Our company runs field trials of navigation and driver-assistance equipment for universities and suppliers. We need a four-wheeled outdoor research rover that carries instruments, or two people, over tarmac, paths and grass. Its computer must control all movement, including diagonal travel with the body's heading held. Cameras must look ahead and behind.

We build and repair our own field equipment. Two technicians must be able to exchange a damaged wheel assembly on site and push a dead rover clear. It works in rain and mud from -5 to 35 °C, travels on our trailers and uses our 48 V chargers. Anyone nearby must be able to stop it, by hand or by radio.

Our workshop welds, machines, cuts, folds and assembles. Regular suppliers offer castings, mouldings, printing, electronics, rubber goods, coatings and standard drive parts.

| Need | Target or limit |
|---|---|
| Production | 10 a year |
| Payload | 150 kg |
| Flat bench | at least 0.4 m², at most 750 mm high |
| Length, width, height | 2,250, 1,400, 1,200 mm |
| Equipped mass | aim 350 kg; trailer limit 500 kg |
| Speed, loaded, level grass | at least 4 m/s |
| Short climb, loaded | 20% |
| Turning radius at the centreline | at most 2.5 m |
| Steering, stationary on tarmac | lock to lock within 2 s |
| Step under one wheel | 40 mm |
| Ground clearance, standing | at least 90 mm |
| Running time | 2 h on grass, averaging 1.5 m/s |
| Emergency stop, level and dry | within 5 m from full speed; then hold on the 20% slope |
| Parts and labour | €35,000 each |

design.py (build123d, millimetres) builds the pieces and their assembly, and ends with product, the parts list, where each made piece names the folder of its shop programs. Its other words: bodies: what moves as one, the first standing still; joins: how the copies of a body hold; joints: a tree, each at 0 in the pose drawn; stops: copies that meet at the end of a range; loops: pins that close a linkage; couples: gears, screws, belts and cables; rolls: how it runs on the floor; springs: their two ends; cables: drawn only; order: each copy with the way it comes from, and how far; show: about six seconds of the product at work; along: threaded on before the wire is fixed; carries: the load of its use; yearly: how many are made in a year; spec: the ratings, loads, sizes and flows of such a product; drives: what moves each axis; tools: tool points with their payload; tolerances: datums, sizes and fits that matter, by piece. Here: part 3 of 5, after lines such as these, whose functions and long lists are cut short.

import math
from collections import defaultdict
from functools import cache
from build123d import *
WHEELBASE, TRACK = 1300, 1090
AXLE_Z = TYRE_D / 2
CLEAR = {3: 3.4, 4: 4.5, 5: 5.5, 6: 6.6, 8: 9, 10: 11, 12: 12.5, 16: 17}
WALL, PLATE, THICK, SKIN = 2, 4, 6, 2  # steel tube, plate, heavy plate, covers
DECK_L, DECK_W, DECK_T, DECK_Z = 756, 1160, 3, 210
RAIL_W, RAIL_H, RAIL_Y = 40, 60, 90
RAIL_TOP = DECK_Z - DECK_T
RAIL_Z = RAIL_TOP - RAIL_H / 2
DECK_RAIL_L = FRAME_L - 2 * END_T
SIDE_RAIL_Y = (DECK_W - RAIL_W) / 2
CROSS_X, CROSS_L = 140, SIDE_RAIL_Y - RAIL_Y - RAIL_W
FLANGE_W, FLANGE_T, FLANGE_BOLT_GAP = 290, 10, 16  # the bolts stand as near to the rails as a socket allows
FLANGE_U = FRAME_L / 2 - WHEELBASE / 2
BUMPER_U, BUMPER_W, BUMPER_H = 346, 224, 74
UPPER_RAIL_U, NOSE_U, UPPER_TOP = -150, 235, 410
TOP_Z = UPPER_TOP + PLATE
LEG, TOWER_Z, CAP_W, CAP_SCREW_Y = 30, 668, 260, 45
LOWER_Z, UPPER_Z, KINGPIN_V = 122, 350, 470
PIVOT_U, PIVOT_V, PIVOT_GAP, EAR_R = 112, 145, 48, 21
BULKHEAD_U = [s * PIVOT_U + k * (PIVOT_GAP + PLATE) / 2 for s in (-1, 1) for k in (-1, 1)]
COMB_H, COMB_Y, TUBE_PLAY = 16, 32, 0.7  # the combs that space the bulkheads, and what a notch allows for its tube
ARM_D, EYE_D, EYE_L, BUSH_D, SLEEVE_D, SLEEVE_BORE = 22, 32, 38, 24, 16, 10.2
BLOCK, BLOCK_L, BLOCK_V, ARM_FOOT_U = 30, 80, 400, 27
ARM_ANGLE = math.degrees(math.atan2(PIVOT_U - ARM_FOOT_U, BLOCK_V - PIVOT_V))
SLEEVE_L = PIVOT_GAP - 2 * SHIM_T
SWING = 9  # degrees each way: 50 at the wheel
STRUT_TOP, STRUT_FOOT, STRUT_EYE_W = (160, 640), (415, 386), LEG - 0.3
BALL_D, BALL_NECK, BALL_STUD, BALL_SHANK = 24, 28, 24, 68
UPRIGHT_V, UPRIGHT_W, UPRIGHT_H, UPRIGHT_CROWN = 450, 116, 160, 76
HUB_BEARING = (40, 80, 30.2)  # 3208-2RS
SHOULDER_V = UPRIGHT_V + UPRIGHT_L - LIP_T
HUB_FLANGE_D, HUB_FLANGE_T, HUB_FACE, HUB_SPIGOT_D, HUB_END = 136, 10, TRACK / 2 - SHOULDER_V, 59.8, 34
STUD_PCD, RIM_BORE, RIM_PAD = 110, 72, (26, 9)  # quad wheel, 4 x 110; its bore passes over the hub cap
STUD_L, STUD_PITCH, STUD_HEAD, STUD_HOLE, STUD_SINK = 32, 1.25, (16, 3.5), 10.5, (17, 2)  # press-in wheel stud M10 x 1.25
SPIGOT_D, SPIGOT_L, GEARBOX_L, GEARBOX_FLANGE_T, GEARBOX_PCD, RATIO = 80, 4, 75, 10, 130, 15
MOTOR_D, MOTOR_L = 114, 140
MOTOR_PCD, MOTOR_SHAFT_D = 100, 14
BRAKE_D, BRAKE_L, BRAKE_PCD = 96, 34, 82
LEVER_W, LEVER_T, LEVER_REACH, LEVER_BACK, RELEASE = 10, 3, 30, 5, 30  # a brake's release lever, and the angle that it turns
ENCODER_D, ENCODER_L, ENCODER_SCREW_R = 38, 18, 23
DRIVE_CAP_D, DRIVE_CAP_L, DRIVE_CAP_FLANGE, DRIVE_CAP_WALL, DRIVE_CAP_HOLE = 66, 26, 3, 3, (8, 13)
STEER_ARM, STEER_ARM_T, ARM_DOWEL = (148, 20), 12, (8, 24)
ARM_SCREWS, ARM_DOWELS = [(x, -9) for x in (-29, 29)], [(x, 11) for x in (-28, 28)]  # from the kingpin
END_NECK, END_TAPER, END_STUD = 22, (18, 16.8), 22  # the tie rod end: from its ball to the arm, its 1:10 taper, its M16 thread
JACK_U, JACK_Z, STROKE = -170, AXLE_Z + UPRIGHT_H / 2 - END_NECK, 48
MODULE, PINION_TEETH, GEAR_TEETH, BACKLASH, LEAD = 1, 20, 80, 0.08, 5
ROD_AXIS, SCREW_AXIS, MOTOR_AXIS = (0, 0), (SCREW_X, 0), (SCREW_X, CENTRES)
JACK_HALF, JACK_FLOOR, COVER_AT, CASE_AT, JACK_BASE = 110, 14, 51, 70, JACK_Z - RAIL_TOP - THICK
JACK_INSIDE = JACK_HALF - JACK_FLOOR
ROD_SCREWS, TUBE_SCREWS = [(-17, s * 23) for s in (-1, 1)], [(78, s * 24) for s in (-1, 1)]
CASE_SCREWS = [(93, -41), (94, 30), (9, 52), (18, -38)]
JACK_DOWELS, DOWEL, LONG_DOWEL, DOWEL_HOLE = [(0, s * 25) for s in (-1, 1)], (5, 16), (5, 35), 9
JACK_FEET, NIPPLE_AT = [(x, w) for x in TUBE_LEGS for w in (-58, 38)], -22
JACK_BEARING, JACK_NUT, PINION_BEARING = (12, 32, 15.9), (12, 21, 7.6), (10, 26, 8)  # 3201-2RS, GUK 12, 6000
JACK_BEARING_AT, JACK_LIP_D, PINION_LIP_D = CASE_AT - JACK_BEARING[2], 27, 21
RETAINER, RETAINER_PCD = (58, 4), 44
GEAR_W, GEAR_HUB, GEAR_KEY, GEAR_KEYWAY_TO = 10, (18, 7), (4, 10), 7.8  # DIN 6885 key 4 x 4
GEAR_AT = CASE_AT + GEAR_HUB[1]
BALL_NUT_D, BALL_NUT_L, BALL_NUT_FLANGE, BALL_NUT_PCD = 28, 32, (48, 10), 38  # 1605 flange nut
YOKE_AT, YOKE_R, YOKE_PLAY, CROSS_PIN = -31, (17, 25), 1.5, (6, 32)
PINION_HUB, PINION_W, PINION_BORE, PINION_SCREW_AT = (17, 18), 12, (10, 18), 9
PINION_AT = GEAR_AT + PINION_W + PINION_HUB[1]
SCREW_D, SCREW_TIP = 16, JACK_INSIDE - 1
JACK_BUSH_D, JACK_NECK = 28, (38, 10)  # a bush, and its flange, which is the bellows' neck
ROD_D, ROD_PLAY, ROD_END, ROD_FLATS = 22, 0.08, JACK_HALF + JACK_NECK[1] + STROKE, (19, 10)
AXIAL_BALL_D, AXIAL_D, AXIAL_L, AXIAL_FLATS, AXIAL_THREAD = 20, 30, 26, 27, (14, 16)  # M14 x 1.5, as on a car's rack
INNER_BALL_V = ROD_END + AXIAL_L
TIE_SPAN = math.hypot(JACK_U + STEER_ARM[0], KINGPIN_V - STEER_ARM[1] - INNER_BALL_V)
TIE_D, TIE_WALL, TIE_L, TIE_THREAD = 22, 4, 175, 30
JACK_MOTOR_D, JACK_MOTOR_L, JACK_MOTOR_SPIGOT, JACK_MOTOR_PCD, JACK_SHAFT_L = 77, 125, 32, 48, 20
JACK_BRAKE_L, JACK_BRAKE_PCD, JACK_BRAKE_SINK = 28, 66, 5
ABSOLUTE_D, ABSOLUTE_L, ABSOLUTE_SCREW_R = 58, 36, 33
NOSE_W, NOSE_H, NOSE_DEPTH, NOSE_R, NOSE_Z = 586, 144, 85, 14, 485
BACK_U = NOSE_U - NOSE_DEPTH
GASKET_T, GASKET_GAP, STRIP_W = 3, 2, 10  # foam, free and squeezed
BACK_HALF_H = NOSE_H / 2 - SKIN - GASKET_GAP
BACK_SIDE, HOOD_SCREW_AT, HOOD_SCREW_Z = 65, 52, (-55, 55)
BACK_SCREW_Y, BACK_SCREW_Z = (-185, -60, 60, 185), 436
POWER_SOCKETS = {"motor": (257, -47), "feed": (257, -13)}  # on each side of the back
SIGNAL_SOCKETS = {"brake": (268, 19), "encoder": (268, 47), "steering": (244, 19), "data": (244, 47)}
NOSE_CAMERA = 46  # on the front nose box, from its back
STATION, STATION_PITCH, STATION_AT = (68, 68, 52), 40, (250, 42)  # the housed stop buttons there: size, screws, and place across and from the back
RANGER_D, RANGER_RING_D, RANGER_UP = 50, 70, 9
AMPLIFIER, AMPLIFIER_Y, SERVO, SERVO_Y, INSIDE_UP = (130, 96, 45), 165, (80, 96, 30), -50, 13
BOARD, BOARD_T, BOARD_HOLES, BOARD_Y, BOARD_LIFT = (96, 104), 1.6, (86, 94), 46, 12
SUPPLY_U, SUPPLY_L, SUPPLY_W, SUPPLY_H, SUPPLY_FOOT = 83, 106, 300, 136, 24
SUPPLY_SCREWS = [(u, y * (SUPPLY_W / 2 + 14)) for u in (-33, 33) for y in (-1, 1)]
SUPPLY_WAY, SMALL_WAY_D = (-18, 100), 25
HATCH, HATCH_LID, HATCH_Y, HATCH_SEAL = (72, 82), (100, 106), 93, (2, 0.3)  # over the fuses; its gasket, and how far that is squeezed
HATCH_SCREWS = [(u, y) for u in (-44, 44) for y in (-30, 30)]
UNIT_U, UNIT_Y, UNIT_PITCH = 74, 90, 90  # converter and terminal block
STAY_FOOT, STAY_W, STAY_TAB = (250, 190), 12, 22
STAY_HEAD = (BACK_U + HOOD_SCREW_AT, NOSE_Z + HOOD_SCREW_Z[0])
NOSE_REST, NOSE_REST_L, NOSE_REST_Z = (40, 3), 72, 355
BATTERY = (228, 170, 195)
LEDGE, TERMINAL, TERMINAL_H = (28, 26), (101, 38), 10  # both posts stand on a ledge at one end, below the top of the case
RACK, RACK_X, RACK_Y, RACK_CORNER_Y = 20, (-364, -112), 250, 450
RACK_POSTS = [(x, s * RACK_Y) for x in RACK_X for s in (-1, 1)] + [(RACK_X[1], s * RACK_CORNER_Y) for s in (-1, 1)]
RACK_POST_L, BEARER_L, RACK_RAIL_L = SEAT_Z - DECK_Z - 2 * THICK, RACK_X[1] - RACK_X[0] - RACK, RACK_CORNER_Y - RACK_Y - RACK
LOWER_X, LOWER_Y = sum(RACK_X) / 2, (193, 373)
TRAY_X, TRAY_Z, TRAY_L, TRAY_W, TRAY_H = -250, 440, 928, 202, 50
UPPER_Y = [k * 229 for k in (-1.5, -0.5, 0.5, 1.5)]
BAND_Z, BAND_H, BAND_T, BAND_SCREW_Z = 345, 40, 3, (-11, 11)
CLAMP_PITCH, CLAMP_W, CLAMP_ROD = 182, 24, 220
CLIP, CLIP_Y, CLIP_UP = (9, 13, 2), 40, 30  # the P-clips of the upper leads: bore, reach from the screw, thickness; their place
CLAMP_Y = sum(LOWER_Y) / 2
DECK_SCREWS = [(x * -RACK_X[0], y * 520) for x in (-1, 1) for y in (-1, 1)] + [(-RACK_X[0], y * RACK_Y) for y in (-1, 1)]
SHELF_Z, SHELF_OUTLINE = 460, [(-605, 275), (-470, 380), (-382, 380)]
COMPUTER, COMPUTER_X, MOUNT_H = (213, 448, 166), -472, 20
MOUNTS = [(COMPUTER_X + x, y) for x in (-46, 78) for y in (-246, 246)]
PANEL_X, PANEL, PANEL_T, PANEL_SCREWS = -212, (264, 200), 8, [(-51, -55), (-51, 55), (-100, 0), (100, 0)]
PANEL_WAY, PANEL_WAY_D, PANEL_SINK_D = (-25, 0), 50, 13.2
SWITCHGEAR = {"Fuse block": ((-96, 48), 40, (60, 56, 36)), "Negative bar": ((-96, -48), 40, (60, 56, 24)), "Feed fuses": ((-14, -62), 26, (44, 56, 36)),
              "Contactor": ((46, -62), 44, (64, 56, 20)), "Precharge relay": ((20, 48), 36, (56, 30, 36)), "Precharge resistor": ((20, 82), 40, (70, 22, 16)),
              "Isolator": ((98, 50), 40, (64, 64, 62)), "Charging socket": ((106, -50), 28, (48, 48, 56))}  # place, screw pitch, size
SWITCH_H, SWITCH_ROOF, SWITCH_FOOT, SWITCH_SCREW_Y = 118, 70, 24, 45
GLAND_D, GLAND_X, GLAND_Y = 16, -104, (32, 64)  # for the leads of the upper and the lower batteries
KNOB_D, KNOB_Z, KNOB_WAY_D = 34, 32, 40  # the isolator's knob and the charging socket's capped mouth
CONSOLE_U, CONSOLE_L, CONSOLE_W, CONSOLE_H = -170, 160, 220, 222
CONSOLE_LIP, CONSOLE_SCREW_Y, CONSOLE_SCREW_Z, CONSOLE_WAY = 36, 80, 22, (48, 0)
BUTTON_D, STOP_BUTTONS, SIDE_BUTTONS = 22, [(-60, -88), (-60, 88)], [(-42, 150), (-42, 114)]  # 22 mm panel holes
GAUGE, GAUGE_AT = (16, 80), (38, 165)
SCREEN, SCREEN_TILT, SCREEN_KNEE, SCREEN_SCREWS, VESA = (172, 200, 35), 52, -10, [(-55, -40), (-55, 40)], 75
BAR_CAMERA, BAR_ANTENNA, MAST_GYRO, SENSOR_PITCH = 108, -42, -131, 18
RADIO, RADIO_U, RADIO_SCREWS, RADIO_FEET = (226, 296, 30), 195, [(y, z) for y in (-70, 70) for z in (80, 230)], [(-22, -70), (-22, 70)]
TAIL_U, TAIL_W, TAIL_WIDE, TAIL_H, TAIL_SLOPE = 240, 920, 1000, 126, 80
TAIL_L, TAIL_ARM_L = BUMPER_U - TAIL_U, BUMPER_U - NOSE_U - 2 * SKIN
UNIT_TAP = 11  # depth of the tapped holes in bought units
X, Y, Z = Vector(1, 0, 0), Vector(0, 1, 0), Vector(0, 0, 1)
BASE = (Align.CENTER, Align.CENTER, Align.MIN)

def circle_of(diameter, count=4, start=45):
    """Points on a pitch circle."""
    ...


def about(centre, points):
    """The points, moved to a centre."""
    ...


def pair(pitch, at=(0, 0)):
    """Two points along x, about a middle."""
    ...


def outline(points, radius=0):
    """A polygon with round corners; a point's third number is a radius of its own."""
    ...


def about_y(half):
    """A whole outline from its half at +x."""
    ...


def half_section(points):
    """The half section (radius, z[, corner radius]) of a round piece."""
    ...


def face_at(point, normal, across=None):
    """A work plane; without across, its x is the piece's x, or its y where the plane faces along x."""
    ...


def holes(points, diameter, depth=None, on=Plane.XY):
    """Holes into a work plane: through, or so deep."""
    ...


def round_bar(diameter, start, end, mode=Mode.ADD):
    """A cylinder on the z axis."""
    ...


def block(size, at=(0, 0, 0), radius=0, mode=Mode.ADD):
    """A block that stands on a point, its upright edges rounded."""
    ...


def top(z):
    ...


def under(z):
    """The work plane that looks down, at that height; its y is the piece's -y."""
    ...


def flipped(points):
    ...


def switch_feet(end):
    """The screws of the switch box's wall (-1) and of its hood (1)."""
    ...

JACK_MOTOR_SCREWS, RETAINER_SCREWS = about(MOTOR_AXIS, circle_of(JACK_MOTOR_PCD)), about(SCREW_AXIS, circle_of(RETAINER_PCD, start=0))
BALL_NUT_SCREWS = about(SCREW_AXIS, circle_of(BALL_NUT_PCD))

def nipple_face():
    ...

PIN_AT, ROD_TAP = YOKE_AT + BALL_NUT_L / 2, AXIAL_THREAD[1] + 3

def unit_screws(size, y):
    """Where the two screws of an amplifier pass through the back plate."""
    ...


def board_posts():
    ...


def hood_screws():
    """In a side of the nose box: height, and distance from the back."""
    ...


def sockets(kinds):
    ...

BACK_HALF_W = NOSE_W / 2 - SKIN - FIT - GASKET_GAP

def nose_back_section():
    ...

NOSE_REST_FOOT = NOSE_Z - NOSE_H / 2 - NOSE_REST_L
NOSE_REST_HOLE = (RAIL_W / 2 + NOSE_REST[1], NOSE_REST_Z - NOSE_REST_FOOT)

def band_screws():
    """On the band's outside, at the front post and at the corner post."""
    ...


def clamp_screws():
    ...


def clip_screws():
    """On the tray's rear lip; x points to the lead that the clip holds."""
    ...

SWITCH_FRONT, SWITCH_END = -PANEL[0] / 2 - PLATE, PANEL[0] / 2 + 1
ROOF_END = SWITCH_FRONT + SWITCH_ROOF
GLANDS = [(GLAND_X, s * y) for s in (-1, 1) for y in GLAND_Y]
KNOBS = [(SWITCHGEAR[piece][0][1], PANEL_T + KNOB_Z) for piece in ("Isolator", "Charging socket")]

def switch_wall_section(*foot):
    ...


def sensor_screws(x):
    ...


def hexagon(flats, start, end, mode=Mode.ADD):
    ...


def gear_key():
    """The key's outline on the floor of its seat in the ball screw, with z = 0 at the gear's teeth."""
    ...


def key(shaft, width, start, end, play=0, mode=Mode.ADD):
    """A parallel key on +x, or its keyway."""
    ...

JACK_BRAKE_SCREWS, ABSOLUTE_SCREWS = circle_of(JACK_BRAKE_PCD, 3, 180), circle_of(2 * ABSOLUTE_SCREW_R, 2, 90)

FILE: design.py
@cache
def make_jack_stator():
    r = JACK_MOTOR_D / 2
    with BuildPart() as part:
        revolve(half_section([(5.05, -2), (JACK_MOTOR_SPIGOT / 2 - 0.02, -2), (JACK_MOTOR_SPIGOT / 2 - 0.02, 0), (r, 0), (r, JACK_MOTOR_L), (5.05, JACK_MOTOR_L),
                              (5.05, JACK_MOTOR_L - 14), (25, JACK_MOTOR_L - 14), (25, 14), (5.05, 14)]))
        holes(circle_of(JACK_MOTOR_PCD), 5, UNIT_TAP + 1, under(0))
        holes(JACK_BRAKE_SCREWS, 4, UNIT_TAP, top(JACK_MOTOR_L))
    return part.part


@cache
def make_jack_rotor():
    with BuildPart() as part:
        round_bar(PINION_BORE[0] - 0.01, -JACK_SHAFT_L, 0)
        round_bar(PINION_BORE[0], 0, JACK_MOTOR_L + JACK_BRAKE_L + 16)
        block((2, 10, JACK_SHAFT_L - 5), (5.5, 0, -JACK_SHAFT_L), mode=Mode.SUBTRACT)
        key(PINION_BORE[0], 3, JACK_MOTOR_L + 2, JACK_MOTOR_L + 14)
        round_bar(48, 14.1, JACK_MOTOR_L - 14.1)
    return part.part


@cache
def make_ball_screw():
    """Its ends come turned: one for the steady bearing, the other for the thrust bearing, the keyed gear and an M12 x 1 nut."""
    free, fixed, tail = PINION_BEARING[0] / 2 - 0.005, JACK_BEARING[0] / 2, -JACK_INSIDE - PINION_BEARING[2]
    with BuildPart() as part:
        revolve(half_section([(0, tail), (free - 0.5, tail), (free, tail + 0.5), (free, 1 - JACK_INSIDE), (SCREW_D / 2, 1 - JACK_INSIDE),
                              (SCREW_D / 2, JACK_BEARING_AT), (fixed, JACK_BEARING_AT), (fixed, SCREW_TIP - 0.5), (fixed - 0.5, SCREW_TIP), (0, SCREW_TIP)]))
        extrude(Pos(0, 0, GEAR_AT) * gear_key(), GEAR_KEY[0], mode=Mode.SUBTRACT)
    return part.part


@cache
def make_ball_nut():
    with BuildPart() as part:
        round_bar(BALL_NUT_FLANGE[0], -BALL_NUT_FLANGE[1], 0)
        round_bar(BALL_NUT_D - 0.03, 0, BALL_NUT_L)
        holes([(0, 0)], SCREW_D + 0.1)
        holes(circle_of(BALL_NUT_PCD), CLEAR[5])
    return part.part


BELLOWS_L = INNER_BALL_V - JACK_HALF + 3


@cache
def make_bellows():
    """From the jack's bush to the axial joint, with a clip round each cuff."""
    large, small, cuff, folds, wall = JACK_NECK[0] / 2 - 0.1, AXIAL_D / 2 - 0.1, JACK_NECK[1], 5, 1.5
    step = (BELLOWS_L - 2 * cuff) / (2 * folds)
    inside = [(large, 0), (large, cuff), *[(25.5 if k % 2 else 16, cuff + k * step) for k in range(1, 2 * folds)], (small, BELLOWS_L - cuff), (small, BELLOWS_L)]
    with BuildPart() as part:
        revolve(half_section(inside + [(r + wall, z) for r, z in reversed(inside)]))
        for r, z in ((large, 1.5), (small, BELLOWS_L - 8.5)):
            revolve(half_section([(r + wall, z), (r + wall + 0.6, z), (r + wall + 0.6, z + 7), (r + wall, z + 7)]))
    return part.part


# ---------------------------------------------------------------- bought units: electrics

@cache
def make_battery():
    length, width, high = BATTERY
    with BuildPart() as part:
        block((length - 3, width - 3, high), radius=8)
        block((length, width, 36), (0, 0, high - 36), 8)
        block((100, 22, 10), (0, 22 - width / 2, high - 10), 8, Mode.SUBTRACT)
        block((2 * LEDGE[0], width, LEDGE[1]), (length / 2, 0, high - LEDGE[1]), mode=Mode.SUBTRACT)
        with Locations(*[(TERMINAL[0], s * TERMINAL[1], high - LEDGE[1]) for s in (-1, 1)]):
            Cylinder(9, TERMINAL_H, align=BASE)
    return part.part


@cache
def make_terminal_cap():
    """Covers a battery's post and its lug; the lead leaves along +x."""
    with BuildPart() as part:
        revolve(half_section([(8.85, 0), (12, 0), (12, TERMINAL_H + 2.5, 2), (0, TERMINAL_H + 2.5), (0, TERMINAL_H), (8.85, TERMINAL_H)]))
        block((12, 10, TERMINAL_H), (12, 0, 0), mode=Mode.SUBTRACT)
    return part.part


@cache
def make_cable_clip():
    bore, reach, wall = CLIP
    with BuildPart() as part:
        block((reach + 6, 12, wall), (reach / 2 - 3, 0, 0))
        with Locations(Plane.XZ), Locations((reach, bore / 2 + wall)):
            Cylinder(bore / 2 + wall, 12)
            Hole(bore / 2)
        holes([(0, 0)], CLEAR[4])
    return part.part


@cache
def make_amplifier(size):
    """Its base cools on the nose box's back; the terminals run along -y."""
    length, width, high = size
    with BuildPart() as part:
        block((length, width, 12), radius=3)
        block((length - 4, width - 20, high), (0, 8, 0), 3)
        for k in range(6):
            block(((length - 16) / 6 - 2, 14, 10), ((k - 2.5) * (length - 16) / 6, 9 - width / 2, 12))
        holes(pair(length - 30), 5, UNIT_TAP, under(0))
    return part.part


@cache
def make_flanged_unit(width, high):
    """The converter and the terminal block."""
    with BuildPart() as part:
        block((UNIT_PITCH + 14, width, 3), radius=3)
        block((UNIT_PITCH - 14, width, high), radius=3)
        holes(pair(UNIT_PITCH), CLEAR[4])
    return part.part


@cache
def make_panel_unit(size, pitch, barrel=None):
    """Switchgear that is screwed on from below; barrel is a coil or a knob on its top."""
    with BuildPart() as part:
        block(size, radius=4)
        if barrel:
            round_bar(barrel[0], size[2], size[2] + barrel[1])
        holes(pair(pitch), 5, UNIT_TAP + 1, under(0))
    return part.part


@cache
def make_switchgear(piece, barrel=None, reach=0):
    """A unit of the switch panel; reach is a knob or a capped mouth that stands out through the end of the box."""
    _, pitch, size = SWITCHGEAR[piece]
    with BuildPart() as part:
        add(make_panel_unit(size, pitch, barrel))
        if reach:
            with Locations(face_at((size[0] / 2, 0, KNOB_Z), X)):
                Cylinder(KNOB_D / 2, reach, align=BASE)
    return part.part


@cache
def make_sensor(size, radius, lens=0):
    with BuildPart() as part:
        block(size, radius=radius)
        if lens:
            with Locations(face_at((-size[0] / 2, 0, size[2] - 15), -X)):
                Cylinder(11, lens, align=BASE)
        holes(sensor_screws(0), 4, UNIT_TAP, under(0))
    return part.part


@cache
def make_nose_gasket():
    """Lies on an edge of the nose box's back, as thick as it is sold."""
    with BuildPart() as part:
        extrude(nose_back_section(), GASKET_T / 2, both=True)
    return part.part


@cache
def make_switch_gasket():
    """Lies on an edge of the switch box's wall."""
    with BuildPart() as part:
        extrude(switch_wall_section((SWITCH_FRONT + PLATE, PANEL_T)), GASKET_T / 2, both=True)
    return part.part


@cache
def make_foam_strip(length):
    with BuildPart() as part:
        block((length, STRIP_W, GASKET_T))
    return part.part


@cache
def make_ranger():
    with BuildPart() as part:
        round_bar(RANGER_D, -26, 6)
        round_bar(RANGER_D + 8, -SKIN - 4, -SKIN)
    return part.part


@cache
def make_ranger_ring():
    with BuildPart() as part:
        revolve(half_section([(RANGER_D / 2, 0), (RANGER_RING_D / 2, 0), (RANGER_RING_D / 2, 7, 3), (RANGER_D / 2, 7)]))
    return part.part


@cache
def make_computer():
    length, width, high = COMPUTER
    with BuildPart() as part:
        block(COMPUTER, radius=6)
        block((length - 57, width + 64, 3), (10, 0, 0), 4)
        for k in range(-8, 9):
            block((6, 8, high - 60), (-length / 2, 22 * k, 30), mode=Mode.SUBTRACT)
        holes([(x - COMPUTER_X, y) for x, y in MOUNTS], CLEAR[6])
    return part.part


COMPUTER_PLUG = (-78, -COMPUTER[1] / 2, 64)


@cache
def make_computer_plug():
    with BuildPart() as part:
        block((48, 48, 4), radius=6)
        round_bar(38, 4, 24)
    return part.part


@cache
def make_rubber_mount():
    with BuildPart() as part:
        round_bar(22, 0, MOUNT_H)
        round_bar(6, -13, 0)
        holes([(0, 0)], 6, UNIT_TAP, top(MOUNT_H))
    return part.part


SCREEN_GLASS = (SCREEN[0] - 56, SCREEN[1] - 50, 2)


@cache
def make_screen():
    with BuildPart() as part:
        block(SCREEN, radius=12)
        chamfer(part.edges().group_by(Axis.Z)[-1], 4)
        block((*SCREEN_GLASS[:2], 4), (6, 0, SCREEN[2] - 4), mode=Mode.SUBTRACT)
        holes(circle_of(VESA * math.sqrt(2)), 4, UNIT_TAP, under(0))
    return part.part


@cache
def make_screen_glass():
    with BuildPart() as part:
        block(SCREEN_GLASS, (6, 0, SCREEN[2] - 4))
    return part.part


@cache
def make_button(head, high):
    """A stop button, key switch or reset button for a 22 mm hole."""
    with BuildPart() as part:
        revolve(half_section([(0, -40), (9, -40), (9, -14), (BUTTON_D / 2, -14), (BUTTON_D / 2, 0), (14, 0), (14, 4), (9, 4), (9, high / 2),
                              (head / 2, high / 2), (head / 2, high, high / 4), (0, high)]))
    return part.part


@cache
def make_stop_knob():
    """Of a housed stop button; it stands on the housing."""
    with BuildPart() as part:
        revolve(half_section([(0, 0), (10, 0), (10, 12), (20, 12), (20, 24, 6), (0, 28)]))
    return part.part


@cache
def make_panel_nut():
    with BuildPart() as part:
        hexagon(26, 0, 6)
        holes([(0, 0)], BUTTON_D)
    return part.part


@cache
def make_gauge():
    """Its barbs snap behind the console's wall."""
    width, high = GAUGE
    with BuildPart() as part:
        block((width + 5, high + 5, 3), radius=2)
        extrude(Plane.XZ * outline(about_y([(width / 2 - 1, -14), (width / 2 + 0.4, -SKIN - 0.1), (width / 2 - 0.1, -SKIN - 0.1), (width / 2 - 0.1, 0)])),
                high / 2 - 0.1, both=True)
    return part.part


@cache
def make_radio():
    with BuildPart() as part:
        block(RADIO, (0, RADIO[1] / 2 + 8, 0), 8)
        fillet(part.edges().group_by(Axis.Z)[-1], 5)
        holes(flipped(RADIO_SCREWS), 5, UNIT_TAP, under(0))
    return part.part


# ---------------------------------------------------------------- where each copy goes, and in what order

PLACES, BODIES, HARDWARE = defaultdict(list), defaultdict(list, chassis=[]), {}
JOINS, JOINTS, LOOPS, COUPLES, STOPS, DRIVES, WHEELS, BELLOWS, ORDER = [], [], [], [], [], [], [], [], []


def aim(point, z=Z, x=None):
    """A place with its z, and its x, along those ways."""
    return face_at(point, z, x).location


def spots(points, z=0, way=Z):
    """Places at points of a plan, with their z along a way."""
    return [aim((x, y, z), way) for x, y in points]


def numbers(vector):
    return [round(v, 4) + 0.0 for v in vector]


def hardware(kind, standard, size, length=None):
    """Names a standard part."""
    label = f"M{size}" + (f"x{length}" if length else "")
    HARDWARE[f"{kind} {label}"] = {"bought": f"{standard} {label}"}
    return f"{kind} {label}"


def cap_screw(size, length):
    return hardware("Cap screw", "ISO4762", size, length)


def button_screw(size, length):
    return hardware("Button screw", "ISO7380", size, length)


def sunk_screw(size, length):
    return hardware("Sunk screw", "ISO10642", size, length)


def bolt(size, length):
    return hardware("Bolt", "ISO4017", size, length)


def lock_nut(size):
    return hardware("Lock nut", "ISO7040", size)


class Bench:
    """A group that is built aside. Places and ways are given in its frame."""

    def __init__(self, name, frame=Location(), body="chassis"):
        self.name, self.frame, self.body, self.steps = name, frame, body, []

    def point(self, point):
        return numbers((self.frame * Pos(point)).position)

    def way(self, way):
        return numbers((self.frame * Pos(way)).position - self.frame.position)

    def copy(self, piece, place, body=None):
        PLACES[piece].append(self.frame * place)
        BODIES[body or self.body].append(f"{piece}-{len(PLACES[piece])}")
        return BODIES[body or self.body][-1]

    def step(self, names, way, travel):
        self.steps.append({"put": names, "from": self.way(way), "travel": travel} if self.steps else {"put": names})

    def put(self, piece, places, way=None, travel=60, body=None, to=(), how="weld"):
        """Puts copies in from a way, or each from its own +z, and joins each to those named."""
        many = isinstance(places, list)
        names, ways = [], defaultdict(list)
        for place in places if many else [places]:
            names.append(self.copy(piece, place, body))
            ways[tuple(numbers(way or Plane(place).z_dir))].append(names[-1])
            JOINS.extend([names[-1], other, how] for other in ([to] if isinstance(to, str) else to))
        for direction, group in ways.items():
            self.step(group, Vector(direction), travel)
        return names if many else names[0]

    def screw(self, piece, places, body=None, travel=None):
        """Screws and nuts go in along their own axis, with threadlocker where no lock nut holds them."""
        length = piece.rpartition("x")[2]
        return self.put(piece, places, travel=travel or (int(length) + 5 if length.isdigit() else 25), body=body)

    def rivet_nuts(self, screws, thickness, hosts):
        """Sets a rivet nut in a thin wall under each screw; the piece between them is that thick."""
        for screw, host in zip(screws, hosts):
            self.put("Rivet nut", screw * Pos(0, 0, -thickness), travel=15, to=host, how="crimp")

    def unit(self, parts, way, travel):
        """The parts (piece, place, body) of one bought unit go in together."""
        names = [self.copy(*part) for part in parts]
        self.step(names, way, travel)
        return names

    def take(self, other, way, travel, first=None):
        """Puts a group in; first is a move that it makes before that, counted from its place."""
        ORDER.append({"group": other.name, "steps": other.steps})
        if first:
            self.steps.append({"put": [f"@{other.name}"], "path": [self.way(first), self.way(way * travel)]})
        else:
            self.step([f"@{other.name}"], way, travel)

    def joint(self, name, kind, on, moves, at, axis, **more):
        JOINTS.append({"name": name, "type": kind, "on": on, "moves": moves, "at": self.point(at), "axis": self.way(axis), **more})


def build_centre_frame():
    bench = Bench("centre frame")
    end = DECK_RAIL_L / 2
    plates = [bench.put("End plate", aim((end, 0, RAIL_Z), X, Y))]
    rails = bench.put("Deck rail", [aim((-end, y, RAIL_Z), X, Y) for y in (-SIDE_RAIL_Y, -RAIL_Y, RAIL_Y, SIDE_RAIL_Y)], Z, 80, to=plates)
    plates.append(bench.put("End plate", aim((-end, 0, RAIL_Z), -X, -Y), to=rails))
    tab_z, cross = RAIL_TOP - THICK, {}
    for x in (-CROSS_X, CROSS_X):
        for s, ends in ((-1, rails[:2]), (1, rails[2:])):
            cross[x, s] = bench.put("Cross tube", aim((x, s * (RAIL_Y + RAIL_W / 2), RAIL_TOP - RAIL_W / 2), Y * s, X * -s), Z, 60, to=ends)
    for x, y in DECK_SCREWS + RACK_POSTS:
        host = cross[-CROSS_X, math.copysign(1, y)] if x == RACK_X[1] else plates[x < 0]
        bench.put("Deck tab", aim((x, y, tab_z), Z, X if x < 0 else -X), Z, 20, to=host)
    for s, plate in zip((1, -1), plates):
        bridge = bench.put("Cable bridge", aim((s * CROSS_X, 0, RAIL_Z), X * s, Y), Z, 60, to=rails[1:3])
        bench.put("Large grommet", aim((s * (CROSS_X + PLATE), 0, RAIL_Z), X * s), travel=15, to=bridge, how="snap")
        bench.put("Flange grommet", aim((s * end, 0, RAIL_Z), X * -s), travel=15, to=plate, how="snap")
    return bench


def build_module_frame(name, frame, tail):
    bench = Bench(f"{name} frame", frame)
    rail = lambda s: aim((FLANGE_U + FLANGE_T, s * RAIL_Y, RAIL_Z), X, Y)
    lower = [bench.put("Lower rail", rail(-1))]
    bulkheads = bench.put("Bulkhead", [aim((u - PLATE / 2, 0, 0), X, Y) for u in BULKHEAD_U], Y, 120, to=lower)
    lower.append(bench.put("Lower rail", rail(1), Y, 120, to=bulkheads))
    for y, z, way in ((0, LOWER_Z - EAR_R, -Z), (COMB_Y, UPPER_TOP, Z)):
        bench.put("Bulkhead comb", aim((0, y, z), way.cross(X), X), way, 30, to=bulkheads)
    bench.put("Module flange", aim((FLANGE_U, 0, RAIL_Z), X, Y), -X, 30, to=lower)
    bench.put("Bumper", aim((BUMPER_U, 0, RAIL_Z), X, Y), X, 30, to=lower)
    bench.put("Jack plate", Pos(JACK_U, 0, RAIL_TOP), to=lower)
    upper, posts = [], []
    for s, rail in zip((-1, 1), lower):
        posts.append(bench.put("Nose post", Pos(NOSE_U - RAIL_W / 2, s * RAIL_Y, RAIL_TOP) * Rot(0, 0, 45 * s - 45), to=rail))
        upper.append(bench.put("Upper rail", aim((UPPER_RAIL_U, s * RAIL_Y, UPPER_TOP - RAIL_W / 2), X, Y), Z, to=[posts[-1], *bulkheads]))
    plate = bench.put("Top plate", Pos(0, 0, UPPER_TOP), to=upper)
    legs = bench.put("Tower leg", spots([(0, -RAIL_Y), (0, RAIL_Y)], TOP_Z), to=plate)
    cheeks = bench.put("Tower cheek", [aim((s * LEG / 2, 0, 0), X * s, Y * s) for s in (-1, 1)], to=legs)
    bench.put("Tower cap", Pos(0, 0, TOWER_Z), to=cheeks)
    if tail:
        arms = [bench.put("Tail arm", aim((NOSE_U, s * RAIL_Y, UPPER_TOP - RAIL_W / 2), X, Y), to=rail) for s, rail in zip((-1, 1), upper)]
        bench.put("Tail bumper", Pos(TAIL_U + TAIL_L / 2, 0, UPPER_TOP + SKIN), X, 130, to=arms)
    return bench, plate, lower, posts


def fit_brake(bench, name, parts, piece, length):
    """Puts in a brake's parts, its body first, with its release lever at the stop where the brake works."""
    lever, brake = f"{name} release", parts[0][1]
    place, axis = brake * Pos(0, 0, length - LEVER_BACK) * Rot(0, 0, -RELEASE / 2), Plane(brake).z_dir
    names = bench.unit([*parts, (piece, place, lever)], axis, 70)
    bench.joint(lever, "hinge", bench.body, lever, place.position, axis, range=[0, RELEASE], holds_by=[names[-1], names[0]])
    STOPS.extend({"joint": lever, "at": at, "between": [names[-1], names[0]]} for at in (0, RELEASE))


def tie_rod_balls(outward):
    """In a corner: the inner ball and the outer."""
    return Vector(outward * JACK_U, INNER_BALL_V, JACK_Z), Vector(-outward * STEER_ARM[0], KINGPIN_V - STEER_ARM[1], JACK_Z)

def fit_tie_rod(jack, name, corner, outward, slide):
    """On the bench: the axial joint, tightened against the push rod's flats; then its bellows, and the tie rod with its end. Gives the socket."""
    tie, (inner, outer) = f"{name} tie rod", tie_rod_balls(outward)
    bench = Bench(tie, corner, tie)
    bench.steps = jack.steps
    along, gap = (inner - outer).normalized(), (TIE_SPAN - TIE_L) / 2
    socket, _ = bench.unit([("Axial joint socket", aim(inner, Y), slide), ("Axial joint stud", aim(inner, -along, Z), None)], Y, 25)
    cuff = Vector(inner.X, JACK_HALF, JACK_Z)
    bellows = bench.put("Bellows", aim(cuff, Y), travel=BELLOWS_L + BALL_SHANK, body=slide, to=socket, how="clamp")
    BELLOWS.append({"copy": bellows, "from": ["chassis", bench.point(cuff)], "to": [slide, bench.point(inner)]})
    thin_nut = hardware("Thin nut", "ISO4035", 16)
    bench.put(thin_nut, aim(inner - along * gap, along, Z), -along, 50)
    bench.put("Tie rod", aim(outer + along * gap, along, Z), -along, 40)
    bench.take(build_ball_joint(f"{tie} end", corner * aim(outer, -Z, along), tie, f"{name} upright", gap, "Rod end"), -along, 40)
    return socket


def build_jack(name, module, corners):
    """The frame's z runs along the push rod, and its y is up. corners: the name and the frame of the corner at -z, and of that at +z."""
    frame = module * aim((JACK_U, 0, JACK_Z), Y, -X)
    slide, gear, pinion = (f"{name} jack {part}" for part in ("rod", "screw", "pinion"))
    on_screw = lambda z: Pos(*SCREW_AXIS, z)

    inside = Bench(slide, frame, slide)
    rod = inside.put("Push rod", Pos())
    yoke = inside.put("Yoke", Pos(), -Z, ROD_END + 10, to=rod, how="press")
    inside.put("Cross pin", aim((0, -CROSS_PIN[1] / 2, PIN_AT), Y), travel=40, to=[yoke, rod], how="press")
    screw, nut = inside.unit([("Ball screw", on_screw(0), gear), ("Ball nut", on_screw(YOKE_AT), None)], -Z, 140)
    inside.screw(cap_screw(5, 20), spots(BALL_NUT_SCREWS, YOKE_AT - BALL_NUT_FLANGE[1], -Z))

    motor = Bench(f"{name} jack motor", frame * Pos(*MOTOR_AXIS, JACK_HALF))
    mesh = Rot(0, 0, 180 / PINION_TEETH)
    stator, rotor = motor.unit([("Jack stator", Rot(0, 0, 90), None), ("Jack rotor", mesh, pinion)], Z, 0)
    seat = mesh * aim((0, 0, PINION_AT - JACK_HALF), -Z)
    small = motor.put("Jack pinion", seat, body=pinion)
    motor.screw(hardware("Set screw", "ISO4026", 4, 4), seat * aim((PINION_BORE[0] / 2 + 3.5, 0, PINION_SCREW_AT), X), pinion)
    brake = Pos(0, 0, JACK_MOTOR_L) * Rot(0, 0, 90)
    fit_brake(motor, f"{name} steering", [("Jack brake", brake, None), ("Jack brake disc", Pos(0, 0, JACK_MOTOR_L) * mesh, pinion)], "Jack brake lever", JACK_BRAKE_L)
    motor.screw(cap_screw(4, 30), [brake * at for at in spots(JACK_BRAKE_SCREWS, JACK_BRAKE_L - JACK_BRAKE_SINK)])
    tail = Pos(0, 0, JACK_MOTOR_L + JACK_BRAKE_L)
    disc = motor.unit([("Steering encoder", tail, None), ("Steering encoder disc", tail, pinion)], Z, 40)[1]
    JOINS.append([disc, rotor, "press"])  # the disc's hub is clamped on the shaft
    motor.screw(cap_screw(3, 6), [tail * at for at in spots(pair(2 * ABSOLUTE_SCREW_R), 2)])

    def bearing(bench, kind, place, body, host):
        outer, _ = bench.unit([(f"{kind} bearing outer", place, None), (f"{kind} bearing inner", place, body)], Z, 30)
        JOINS.append([outer, host, "press"])

    lid, ends, bushes = Bench(f"{name} jack cover", frame), {}, {}
    cover = lid.put("Jack cover", Pos())
    bearing(lid, "Thrust", on_screw(JACK_BEARING_AT), gear, cover)
    bearing(lid, "Steady", Pos(*MOTOR_AXIS, CASE_AT - PINION_BEARING[2]), pinion, cover)
    lid.put("Bearing retainer", on_screw(CASE_AT), travel=20)
    lid.screw(sunk_screw(5, 12), spots(RETAINER_SCREWS, CASE_AT + RETAINER[1]))
    for piece, s in (("Jack cap", -1), ("Jack case", 1)):
        ends[s] = Bench(f"{name} {piece.lower()}", frame)
        guide = ends[s].put(piece, Pos())
        bushes[s] = ends[s].put("Jack bush", aim((0, 0, s * JACK_HALF), Z * -s, Y), Z * s, 25, to=guide, how="press")
        if s < 0:
            bearing(ends[s], "Steady", on_screw(-JACK_INSIDE - PINION_BEARING[2]), gear, guide)
    ends[1].take(motor, Z, 70)
    ends[1].screw(cap_screw(5, 25), spots(JACK_MOTOR_SCREWS, JACK_INSIDE, -Z), travel=45)

    bench = Bench(f"{name} jack", frame)
    tube = bench.put("Jack tube", Pos())
    bench.screw("Grease nipple", nipple_face().location)
    bench.put("Long dowel", spots(JACK_DOWELS, (COVER_AT + CASE_AT - LONG_DOWEL[1]) / 2), to=tube, how="press")
    bench.put("Dowel", spots(JACK_DOWELS, DOWEL[1] / 2 - JACK_INSIDE, -Z), to=tube, how="press")
    bench.take(inside, -Z, ROD_END + JACK_HALF)
    bench.take(lid, Z, 130)
    bench.screw(cap_screw(5, 30), spots(TUBE_SCREWS, CASE_AT))
    bench.put("Gear key", on_screw(GEAR_AT), X, 20, gear, to=screw, how="press")
    wheel = bench.put("Jack gear", on_screw(GEAR_AT), Z, 110, gear)
    bench.put("Gear nut", on_screw(GEAR_AT + GEAR_W), Z, 20, gear)
    bench.take(ends[1], Z, 115)
    bench.screw(cap_screw(5, 70), spots(ROD_SCREWS, JACK_HALF))
    bench.screw(cap_screw(5, 50), spots(CASE_SCREWS, JACK_HALF))
    bench.take(ends[-1], -Z, 85)
    bench.screw(cap_screw(5, 25), spots(ROD_SCREWS + TUBE_SCREWS, -JACK_HALF, -Z))

    steering = f"{name} steering"
    bench.joint(steering, "slide", "chassis", slide, (0, 0, 0), Z, range=[-STROKE, STROKE])
    bench.joint(gear, "hinge", "chassis", gear, (*SCREW_AXIS, 0), Z)
    bench.joint(pinion, "hinge", "chassis", pinion, (*MOTOR_AXIS, 0), Z)
    COUPLES.append({"follows": gear, "drive": steering, "ratio": -360 / LEAD, "between": [screw, nut], "unit": True})
    COUPLES.append({"follows": pinion, "drive": gear, "ratio": -GEAR_TEETH / PINION_TEETH, "between": [small, wheel]})
    for s, corner in zip((-1, 1), corners):
        STOPS.append({"joint": steering, "at": -s * STROKE, "between": [fit_tie_rod(bench, *corner, s, slide), bushes[s]]})
    # The ball screw runs back under load: without power the brake holds it, against 7.5 kN. The servo stops at LOCK, short of the bushes.
    DRIVES.append({"joint": steering, "by": [stator, rotor], "rated": 2500, "peak": 5000, "speed": 62, "brake": True})
    return bench, slide


def drive_frame(outward):
    """In a corner: z runs inboard from the upright, and x points to the end of the vehicle."""
    return aim((0, UPRIGHT_V, AXLE_Z), -Y, X * outward)


def build_drive(name, corner, outward):
    """The upright with its hub, gearbox, motor, brake and encoder."""
    upright, wheel, rotor = (f"{name} {part}" for part in ("upright", "wheel", "rotor"))
    bench = Bench(f"{name} drive", corner, upright)
    inboard, hub_at = drive_frame(outward), aim((0, SHOULDER_V, AXLE_Z), Y, X * outward)
    behind = inboard * Pos(0, 0, UPRIGHT_V - SHOULDER_V)
    carrier = bench.put("Upright", aim((0, UPRIGHT_V, AXLE_Z), Y, -X))
    outer, inner = bench.unit([("Hub bearing outer", behind, None), ("Hub bearing inner", behind, wheel)], -Y, 100)
    studded = Bench(f"{name} hub", corner * hub_at, wheel)
    hub = studded.put("Hub", Pos(), to=inner, how="press")
    studded.put("Wheel stud", spots(circle_of(STUD_PCD), HUB_FACE - HUB_FLANGE_T + STUD_SINK[1], -Z), travel=40, to=hub, how="press")
    bench.take(studded, Y, 80)
    JOINS.append([outer, carrier, "press"])
    bench.put("Hub nut", behind * Pos(0, 0, HUB_BEARING[2]), travel=70, body=wheel)
    bench.put("Bearing spacer", behind * Pos(0, 0, HUB_BEARING[2]), travel=70)
    _, output, sun = bench.unit([("Gearbox case", inboard, None), ("Gearbox output", inboard, wheel), ("Gearbox input", inboard, rotor)], -Y, 80)
    bench.screw(cap_screw(8, 25), [inboard * at for at in spots(circle_of(GEARBOX_PCD), GEARBOX_FLANGE_T)])
    motor = inboard * Pos(0, 0, GEARBOX_L)
    parts = bench.unit([("Motor stator", motor, None), ("Motor rotor", motor, rotor)], -Y, 50)
    JOINS.append([sun, parts[1], "press"])  # a keyed clamping hub
    bench.screw(cap_screw(6, 150), [motor * at for at in spots(circle_of(MOTOR_PCD), MOTOR_L - 7)])
    brake = motor * Pos(0, 0, MOTOR_L)
    fit_brake(bench, name, [("Brake magnet", brake, None), ("Brake armature", brake, None), ("Brake coil", brake, None), ("Brake disc", brake, rotor)],
              "Brake lever", BRAKE_L)
    tail = brake * Pos(0, 0, BRAKE_L)
    disc = bench.unit([("Wheel encoder", tail, None), ("Wheel encoder disc", tail, rotor)], -Y, 40)[1]
    JOINS.append([disc, parts[1], "press"])  # the disc's hub is clamped on the shaft
    bench.screw(cap_screw(3, 6), [tail * at for at in spots(pair(2 * ENCODER_SCREW_R), 2)])
    cap = bench.put("Encoder cap", tail, travel=40)
    bench.put("Cap grommet", tail * aim((DRIVE_CAP_D / 2, 0, DRIVE_CAP_HOLE[1]), X), travel=15, to=cap, how="snap")
    bench.screw(cap_screw(5, 45), [tail * at for at in spots(circle_of(BRAKE_PCD, 3, 180), DRIVE_CAP_FLANGE)])
    crown = AXLE_Z + UPRIGHT_H / 2
    arm = bench.put("Steering arm" if outward > 0 else "Opposite steering arm", aim((0, KINGPIN_V, crown + STEER_ARM_T / 2), Z * outward, X * outward), Z)
    bench.put("Arm dowel", [Pos(x, KINGPIN_V + y, crown + STEER_ARM_T - ARM_DOWEL[1]) for x, y in ARM_DOWELS], travel=30, to=[arm, carrier], how="press")
    bench.screw(cap_screw(8, 25), [Pos(x, KINGPIN_V + y, crown + STEER_ARM_T) for x, y in ARM_SCREWS])

    forward = Vector(0, math.copysign(1, bench.way(Y)[1]), 0) * -1
    bench.joint(wheel, "hinge", upright, wheel, (0, TRACK / 2, AXLE_Z), forward)
    bench.joint(rotor, "hinge", upright, rotor, (0, TRACK / 2, AXLE_Z), forward)
    COUPLES.append({"follows": rotor, "drive": wheel, "ratio": RATIO, "between": [sun, output], "unit": True})
    DRIVES.append({"joint": wheel, "by": parts, "rated": 45, "peak": 110, "speed": 1200, "brake": True})
    return bench


def build_ball_joint(name, frame, body, stud_body, nut_at, kind="Ball joint"):
    """A ball joint with its lock nut run on; the frame's x is the shank."""
    bench = Bench(name, frame, body)
    bench.unit([(f"{kind} housing", Pos(), None), (f"{kind} stud", Pos(), stud_body)], Z, 0)
    bench.put(hardware("Thin nut", "ISO4035", 16), aim((nut_at, 0, 0), -X), X, 50)
    return bench


def build_wishbone(name, corner, z, upright):
    bench, ball = Bench(name, corner * Pos(0, 0, z), name), Pos(0, KINGPIN_V, 0)
    head = bench.put("Wishbone head", ball) if z == UPPER_Z else bench.put("Wishbone block", aim((0, BLOCK_V, 0), Y, X))
    eyes = []
    for s in (-1, 1):
        along = -Y.rotate(Axis.Z, s * ARM_ANGLE)
        leg = bench.put("Wishbone leg", aim((s * ARM_FOOT_U, BLOCK_V, 0), along, along.cross(Z) * s), Z, 40, to=head)
        eyes.append(bench.put("Pivot eye", aim((s * PIVOT_U, PIVOT_V, 0), X), -Y, 40, to=leg))
    if z == UPPER_Z:
        bench.put("Strut lug", [aim((s * LEG / 2, STRUT_FOOT[0], STRUT_FOOT[1] - z), X * s, Y * s) for s in (-1, 1)], Z, 30, to=head)
    for s, eye in zip((-1, 1), eyes):
        for k in (-1, 1):
            bench.put("Pivot bush", aim((s * PIVOT_U + k * EYE_L / 2, PIVOT_V, 0), X * -k), X * k, 25, to=eye, how="press")
        bench.put("Pivot sleeve", aim((s * PIVOT_U, PIVOT_V, 0), X * s), travel=50, body="chassis")
    if z == UPPER_Z:
        housing, _ = bench.unit([("Load joint housing", ball, None), ("Load joint stud", ball, upright)], -Z, 45)
        JOINS.append([housing, head, "press"])
        bench.put("Circlip", ball * Pos(0, 0, BLOCK / 2), travel=15, to=housing, how="snap")
    else:
        bench.take(build_ball_joint(f"{name} joint", bench.frame * aim(ball.position, -Z, -Y), name, upright, KINGPIN_V - BLOCK_V - BLOCK), Y, 50)
    return bench


def build_corner(module, name, corner, outward, slide):
    """One wheel's drive, wishbones and strut, fitted to its module. outward is the corner's x in the module's u."""
    lower, upper, upright, tie, cylinder, piston = (f"{name} {part}" for part in ("lower arm", "upper arm", "upright", "tie rod", "strut body", "strut rod"))
    bench = Bench(f"{name} corner", corner, upright)
    bench.take(build_drive(name, corner, outward), Z, 0)
    bench.take(build_wishbone(upper, corner, UPPER_Z, upright), Z, 60)
    bench.take(build_wishbone(lower, corner, LOWER_Z, upright), -Z, 60)
    module.take(bench, Y * outward, 150, first=Z * (STEER_ARM_T + END_STUD + 1))  # lowered on to the tie rod end's stud

    fitter = Bench(name, corner)
    fitter.steps = module.steps
    inner_ball, outer_ball = tie_rod_balls(outward)
    along = (inner_ball - outer_ball).normalized()
    pivots = [(s, z) for s in (-1, 1) for z in (LOWER_Z, UPPER_Z)]
    for z, way in ((LOWER_Z, -Z), (UPPER_Z, Z)):
        fitter.put("Pivot shim", [aim((s * PIVOT_U + k * SLEEVE_L / 2, PIVOT_V, z), X * k, Y) for s in (-1, 1) for k in (-1, 1)], way, 40)
    fitter.put(lock_nut(10), [aim((s * (PIVOT_U + PIVOT_GAP / 2 + PLATE), PIVOT_V, z), X * s) for s, z in pivots], Y, 100)
    fitter.screw(bolt(10, 70), [aim((s * (PIVOT_U - PIVOT_GAP / 2 - PLATE), PIVOT_V, z), X * -s) for s, z in pivots])
    fitter.screw(lock_nut(16), Pos(outer_ball + Z * (END_NECK + STEER_ARM_T)), upright)
    head, foot = Vector(0, *STRUT_TOP), Vector(0, *STRUT_FOOT)
    down = (foot - head).normalized()
    strut = fitter.unit([("Strut body", aim(head, down, X), cylinder), ("Strut rod", aim(head, down, X), piston)], X.cross(down), 90)
    for eye, body in ((head, "chassis"), (foot, upper)):
        side = X * (outward * (LEG / 2 + PLATE))
        fitter.screw(bolt(10, 55), aim(eye + side, X * outward), body)
        fitter.screw(lock_nut(10), aim(eye - side, X * -outward), body)

    suspension = f"{name} suspension"
    fitter.joint(suspension, "hinge", "chassis", lower, (0, PIVOT_V, LOWER_Z), X, range=[-SWING, SWING], holds_by=strut)
    fitter.joint(f"{name} kingpin", "ball", lower, upright, (0, KINGPIN_V, LOWER_Z), Z)
    fitter.joint(upper, "hinge", "chassis", upper, (0, PIVOT_V, UPPER_Z), X)
    fitter.joint(tie, "ball", slide, tie, inner_ball, -along)
    fitter.joint(f"{name} strut eye", "hinge", "chassis", cylinder, head, X)
    fitter.joint(f"{name} strut", "slide", cylinder, piston, head, down)
    LOOPS.append({"between": [upper, upright], "type": "ball", "at": fitter.point((0, KINGPIN_V, UPPER_Z)), "axis": fitter.way(Z)})
    LOOPS.append({"between": [tie, upright], "type": "ball", "at": fitter.point(outer_ball), "axis": fitter.way(Z)})
    LOOPS.append({"between": [piston, upper], "at": fitter.point(foot), "axis": fitter.way(X)})
    STOPS.extend({"joint": suspension, "at": s * SWING, "between": strut} for s in (-1, 1))
    return name, corner * aim((0, TRACK / 2, AXLE_Z), Y, X * outward)


NOSE_FRAME = aim((BACK_U, 0, NOSE_Z), X, Y)


def build_nose(module, name, tail, rails, uprights):
    """The nose box: its back with the amplifiers and the board, its hood, and the stays."""
    frame = module.frame * NOSE_FRAME
    back = Bench(f"{name} amplifiers", frame)
    plate = back.put("Nose back", Pos())
    posts = board_posts()
    back.put(hardware("Standoff", "STANDOFF", 3, BOARD_LIFT), spots(posts), -Z, 20, to=plate, how="press")
    for piece, size, y in (("Wheel amplifier", AMPLIFIER, -AMPLIFIER_Y), ("Wheel amplifier", AMPLIFIER, AMPLIFIER_Y), ("Steering amplifier", SERVO, SERVO_Y)):
        back.put(piece, Pos(y, INSIDE_UP, PLATE))
        back.screw(button_screw(5, 12), spots(unit_screws(size, y), 0, -Z))
    back.put("Axle board", Pos(BOARD_Y, INSIDE_UP, BOARD_LIFT))
    back.screw(cap_screw(3, 6), spots(posts, BOARD_LIFT + BOARD_T))
    connectors = {"Power": spots(sockets(POWER_SOCKETS), 0, -Z), "Signal": spots(sockets(SIGNAL_SOCKETS), 0, -Z)}
    for kind, places in connectors.items():
        back.screw(f"{kind} socket", places)
    for s in (-1, 1):  # the clinch nuts stand outside, so that the hood's screws can't crush the foam
        back.put(hardware("Clinch nut", "CLINCH", 4), [aim((s * BACK_HALF_W, y, z), X * s) for y, z in hood_screws()], travel=10, to=plate, how="press")
        back.put("Nose gasket", Pos(0, s * (BACK_HALF_H + GASKET_T / 2), 0), Y * s, 10, to=plate, how="glue")
    back.put("Nose strip", [aim((s * BACK_HALF_W, 0, 1.5 * STRIP_W), X * s) for s in (-1, 1)], travel=10, to=plate, how="glue")
    module.take(back, X, 120)
    module.screw(button_screw(4, 8), [aim((BACK_U + PLATE, y, BACK_SCREW_Z), X) for y in BACK_SCREW_Y])
    for kind, places in connectors.items():
        module.screw(f"{kind} plug", [NOSE_FRAME * at for at in places], travel=15)

    hood = Bench(f"{name} hood", frame)
    wrap = hood.put("Nose wrap", Pos())
    hood.put("Nose floor", aim((0, SKIN - NOSE_H / 2, 0), -Y, X), to=wrap)
    lid = hood.put("Radio lid" if tail else "Nose lid", aim((0, NOSE_H / 2, 0), -Y, X), Y, to=wrap)
    if tail:
        nuts = [aim((y, NOSE_H / 2 - SKIN, RADIO_U + u - BACK_U), -Y) for u, y in RADIO_FEET]
        hood.put(hardware("Clinch nut", "CLINCH", 5), nuts, travel=10, to=lid, how="press")
    else:
        inside = NOSE_H / 2 - SKIN
        hood.put("Camera", aim((0, NOSE_H / 2, NOSE_CAMERA), Y, -Z))
        hood.screw(button_screw(4, 10), [aim((x, inside, depth), -Y) for x, depth in pair(SENSOR_PITCH, (0, NOSE_CAMERA))])
        for s in (-1, 1):
            station = aim((s * STATION_AT[0], NOSE_H / 2, STATION_AT[1]), Y)
            hood.unit([("Stop housing", station, None), ("Stop knob", station * Pos(0, 0, STATION[2]), None)], Y, 60)
            hood.screw(button_screw(5, 10), [aim((x, inside, depth), -Y) for x, depth in pair(STATION_PITCH, (s * STATION_AT[0], STATION_AT[1]))])
    hood.put("Ranger", Pos(0, RANGER_UP, NOSE_DEPTH), -Z, 100)
    hood.put("Ranger ring", Pos(0, RANGER_UP, NOSE_DEPTH), travel=20)
    module.take(hood, X, 100)

    for s, rail, post in zip((-1, 1), rails, uprights):
        foot = Vector(STAY_FOOT[0], s * (RAIL_Y + RAIL_W / 2), STAY_FOOT[1])
        screw = aim(foot + Y * (s * SKIN), Y * s)
        module.rivet_nuts([screw], SKIN, [rail])
        module.put("Stay", aim(foot, Y * s, Vector(STAY_HEAD[0] - STAY_FOOT[0], 0, STAY_HEAD[1] - STAY_FOOT[1])), travel=30)
        heads = [(STAY_HEAD[0], s * (NOSE_W / 2 + SKIN * (z == HOOD_SCREW_Z[0])), NOSE_Z + z) for z in HOOD_SCREW_Z]
        module.screw(button_screw(4, 12), screw)
        module.screw(button_screw(4, 10), [aim(at, Y * s) for at in heads])
        if not tail:
            rest = Pos(NOSE_U + NOSE_REST[1], foot.Y + s * NOSE_REST[1], NOSE_REST_FOOT) * Rot(0, 0, 135 + 45 * s)
            along, up = NOSE_REST_HOLE
            screws = [rest * aim((along, 0, up), -Y), rest * aim((0, along, up), -X)]
            module.rivet_nuts(screws, NOSE_REST[1], [post, post])
            module.put("Nose rest", rest, Vector(1, s, 0).normalized(), 30)
            module.screw(button_screw(4, 12), screws)


def build_supply(module, name, plate):
    ways = [UNIT_U - 10] + [CONSOLE_U + CONSOLE_WAY[0]] * (name == "front")
    module.put("Large grommet", [Pos(u, 0, TOP_Z) for u in ways], travel=15, to=plate, how="snap")
    for piece, s in (("Converter", -1), ("Terminal block", 1)):
        place = aim((UNIT_U, s * UNIT_Y, TOP_Z), Z, Y)
        module.put(piece, place)
        module.screw(button_screw(4, 8), [place * at for at in spots(pair(UNIT_PITCH), 3)])
    cover = Bench(f"{name} supply cover", module.frame * Pos(SUPPLY_U, 0, TOP_Z))
    hood = cover.put("Supply hood", Pos())
    cover.put("Supply side", [aim((s * (SUPPLY_L / 2 - SKIN), 0, 0), X * s, Y * s) for s in (-1, 1)], to=hood)
    cover.put("Hood grommet", [aim((SUPPLY_WAY[0], s * SUPPLY_W / 2, SUPPLY_WAY[1]), Y * s) for s in (-1, 1)], travel=15, to=hood, how="snap")
    cover.put(hardware("Clinch nut", "CLINCH", 4), spots(about((0, HATCH_Y), HATCH_SCREWS), SUPPLY_H - SKIN, -Z), travel=10, to=hood, how="press")
    module.take(cover, Z, 160)
    module.screw(button_screw(4, 8), [Pos(SUPPLY_U + u, y, TOP_Z + SKIN) for u, y in SUPPLY_SCREWS])
    hatch, squeezed = Pos(SUPPLY_U, HATCH_Y, TOP_Z + SUPPLY_H), HATCH_SEAL[0] - HATCH_SEAL[1]
    module.put("Hatch gasket", hatch, travel=15)
    module.put("Hatch lid", hatch * Pos(0, 0, squeezed), travel=15)
    module.screw(button_screw(4, 10), [hatch * at for at in spots(HATCH_SCREWS, squeezed + SKIN)])


def build_module(name, frame):
    """An axle module with its two corners; gives it and the places of its wheels."""
    tail = name == "rear"
    module = Bench(f"{name} module", frame)
    welded, plate, rails, posts = build_module_frame(name, frame, tail)
    module.take(welded, Z, 0)
    sides = ("left", "right") if tail else ("right", "left")
    corners = [(f"{name} {side}", frame * Rot(0, 0, turn)) for side, turn in zip(sides, (180, 0))]
    jack, slide = build_jack(name, frame, corners)
    module.take(jack, -X, 160)
    module.screw(cap_screw(8, 20), [aim((JACK_U - x, w, RAIL_TOP), -Z) for x, w in JACK_FEET])
    hubs = [build_corner(module, *corner, outward, slide) for corner, outward in zip(corners, (-1, 1))]
    build_supply(module, name, plate)
    build_nose(module, name, tail, rails, posts)
    return module, hubs


def build_rack():
    bench = Bench("rack")
    posts = {}
    for at in RACK_POSTS:
        facing = math.copysign(90, at[1]) if abs(at[1]) == RACK_CORNER_Y else 180
        leg = Bench(f"rack post {len(posts) + 1}", Pos(*at, DECK_Z + THICK) * Rot(0, 0, facing))
        posts[at] = (leg.put("Rack post", Pos()), leg)
        leg.put("Post plug", [aim((0, 0, 0), -Z), Pos(0, 0, RACK_POST_L)], to=posts[at][0])
    front, rear, level = RACK_X[0], RACK_X[1], TRAY_Z - RACK / 2
    tray = bench.put("Battery tray", Pos(TRAY_X, 0, TRAY_Z))
    for s in (-1, 1):
        bearer = bench.put("Tray bearer", aim((front + RACK / 2, s * RACK_Y, level), X, Y), -Z, to=tray)
        for x, way in ((front, -X), (rear, X)):
            bench.take(posts[x, s * RACK_Y][1], way, 40)
            JOINS.append([posts[x, s * RACK_Y][0], bearer, "weld"])
        rail = bench.put("Rack rail", aim((rear, s * (RACK_Y + RACK / 2), level), Y * s, X * -s), to=posts[rear, s * RACK_Y][0])
        corner, leg = posts[rear, s * RACK_CORNER_Y]
        bench.take(leg, Y * s, 40)
        JOINS.append([corner, rail, "weld"])
        band = aim((0, 0, BAND_Z), Z * s, X)
        screws = [band * screw.location for screw in band_screws()]
        bench.rivet_nuts(screws, BAND_T, [posts[front, s * RACK_Y][0], corner] * len(BAND_SCREW_Z))
        bench.put("Battery band", band, Vector(-1, s, 0).normalized(), 40)
        bench.screw(button_screw(4, 12), screws)
    bench.put(hardware("Clinch nut", "CLINCH", 6), spots([(TRAY_X + x, y) for x, y in clamp_screws()], TRAY_Z, -Z), travel=10, to=tray, how="press")
    clips = [Pos(TRAY_X, 0, TRAY_Z) * screw.location for screw in clip_screws()]
    screws = [clip * Pos(0, 0, CLIP[2]) for clip in clips]
    bench.rivet_nuts(screws, CLIP[2], [tray, tray])
    bench.put("Cable clip", clips, travel=20)
    bench.screw(button_screw(4, 12), screws)
    return bench, tray


def clamp_batteries(bench, places, screws):
    """Clamps on the batteries' tops, drawn down by rods and nuts."""
    bench.put("Battery clamp", places, Z, 20)
    height = places[0].position.Z + PLATE
    bench.screw(hardware("Clamp rod", "ROD", 6, CLAMP_ROD), spots(screws, height + 10))
    bench.screw(lock_nut(6), spots(screws, height))


LOWER_BATTERIES = [Pos(LOWER_X, y, DECK_Z) for y in sorted(s * y for s in (-1, 1) for y in LOWER_Y)]  # their posts lie behind the tray, open from above
UPPER_BATTERIES = [aim((TRAY_X, y, TRAY_Z + SKIN), Z, Y * (-1) ** k) for k, y in enumerate(UPPER_Y)]


def battery_post(battery, pole):
    return (battery * Pos(TERMINAL[0], pole * TERMINAL[1], BATTERY[2] - LEDGE[1])).position


def lead_way(string, k, pole):
    """The way in which the lead leaves a post: to the next battery of its string, or to the switch box."""
    if string is LOWER_BATTERIES:
        return Y * (pole if 0 <= k + pole < len(string) else -pole)
    return X if battery_post(string[k], pole).X > TRAY_X else Y * pole


def put_batteries(rover, string, on):
    batteries = rover.put("Battery", string, travel=260, to=on, how="rests")  # each is held down by its clamp
    for k, battery in enumerate(batteries):
        caps = [aim(battery_post(string[k], pole), Z, lead_way(string, k, pole)) for pole in (-1, 1)]
        rover.put("Terminal cap", caps, travel=15, to=battery, how="press")


PANEL_FRAME = Pos(PANEL_X, 0, DECK_Z)


def build_switch_box(rover):
    panel, here = Bench("switch panel", PANEL_FRAME), lambda places: [PANEL_FRAME * at for at in places]
    board = panel.put("Switch panel", Pos())
    panel.put("Way seal", Pos(*PANEL_WAY, 0), travel=20, to=board, how="press")
    for piece, (at, pitch, _) in SWITCHGEAR.items():
        panel.put(piece, Pos(*at, PANEL_T))
        panel.screw(sunk_screw(5, 16), spots(pair(pitch, at), 1, -Z))
    rover.take(panel, Z, 120)
    rover.screw(cap_screw(6, 20), here(spots(PANEL_SCREWS, PANEL_T)))
    rover.screw(lock_nut(6), here(spots(PANEL_SCREWS, -DECK_T, -Z)))

    front = Bench("switch wall", PANEL_FRAME)
    wall = front.put("Switch wall", Pos())
    front.put(hardware("Gland", "GLAND", GLAND_D), spots(GLANDS, SWITCH_H), travel=20)
    for s in (-1, 1):
        front.put("Switch gasket", Pos(0, s * (PANEL[1] + GASKET_T) / 2, 0), Y * s, 10, to=wall, how="glue")
    front.put("Switch strip", aim((ROOF_END - STRIP_W, 0, SWITCH_H), Z, Y), travel=10, to=wall, how="glue")
    rover.take(front, Z, 130)
    rover.screw(button_screw(5, 12), here(spots(switch_feet(-1), PLATE)))

    cover = Bench("switch hood", PANEL_FRAME)
    hood = cover.put("Switch hood", Pos())
    end = cover.put("Switch end", Pos(), X, 30, to=hood)
    cover.put("Knob grommet", [aim((SWITCH_END + SKIN, y, z), X) for y, z in KNOBS], travel=15, to=end, how="snap")
    rover.take(cover, X, PANEL[0] + 30)
    rover.screw(button_screw(5, 10), here(spots(switch_feet(1), SKIN)))


def build_supply_bay(rover, deck):
    """The switch box, the batteries and their rack."""
    build_switch_box(rover)
    put_batteries(rover, LOWER_BATTERIES, deck)
    gaps = [(LOWER_X, s * CLAMP_Y) for s in (-1, 1)]
    clamp_batteries(rover, [aim((*at, DECK_Z + BATTERY[2]), Z, Y) for at in gaps], gaps)
    rover.screw(lock_nut(6), spots(gaps, RAIL_TOP, -Z))
    rack, tray = build_rack()
    rover.take(rack, Z, 480)
    rover.screw(cap_screw(6, 16), spots(RACK_POSTS, RAIL_TOP - THICK, -Z))
    put_batteries(rover, UPPER_BATTERIES, tray)
    clamp_batteries(rover, [Pos(TRAY_X, y, TRAY_Z + SKIN + BATTERY[2]) for y in UPPER_Y], [(TRAY_X + x, y) for x, y in clamp_screws()])


COMPUTER_FRAME = Pos(COMPUTER_X, 0, SHELF_Z + PLATE + MOUNT_H)
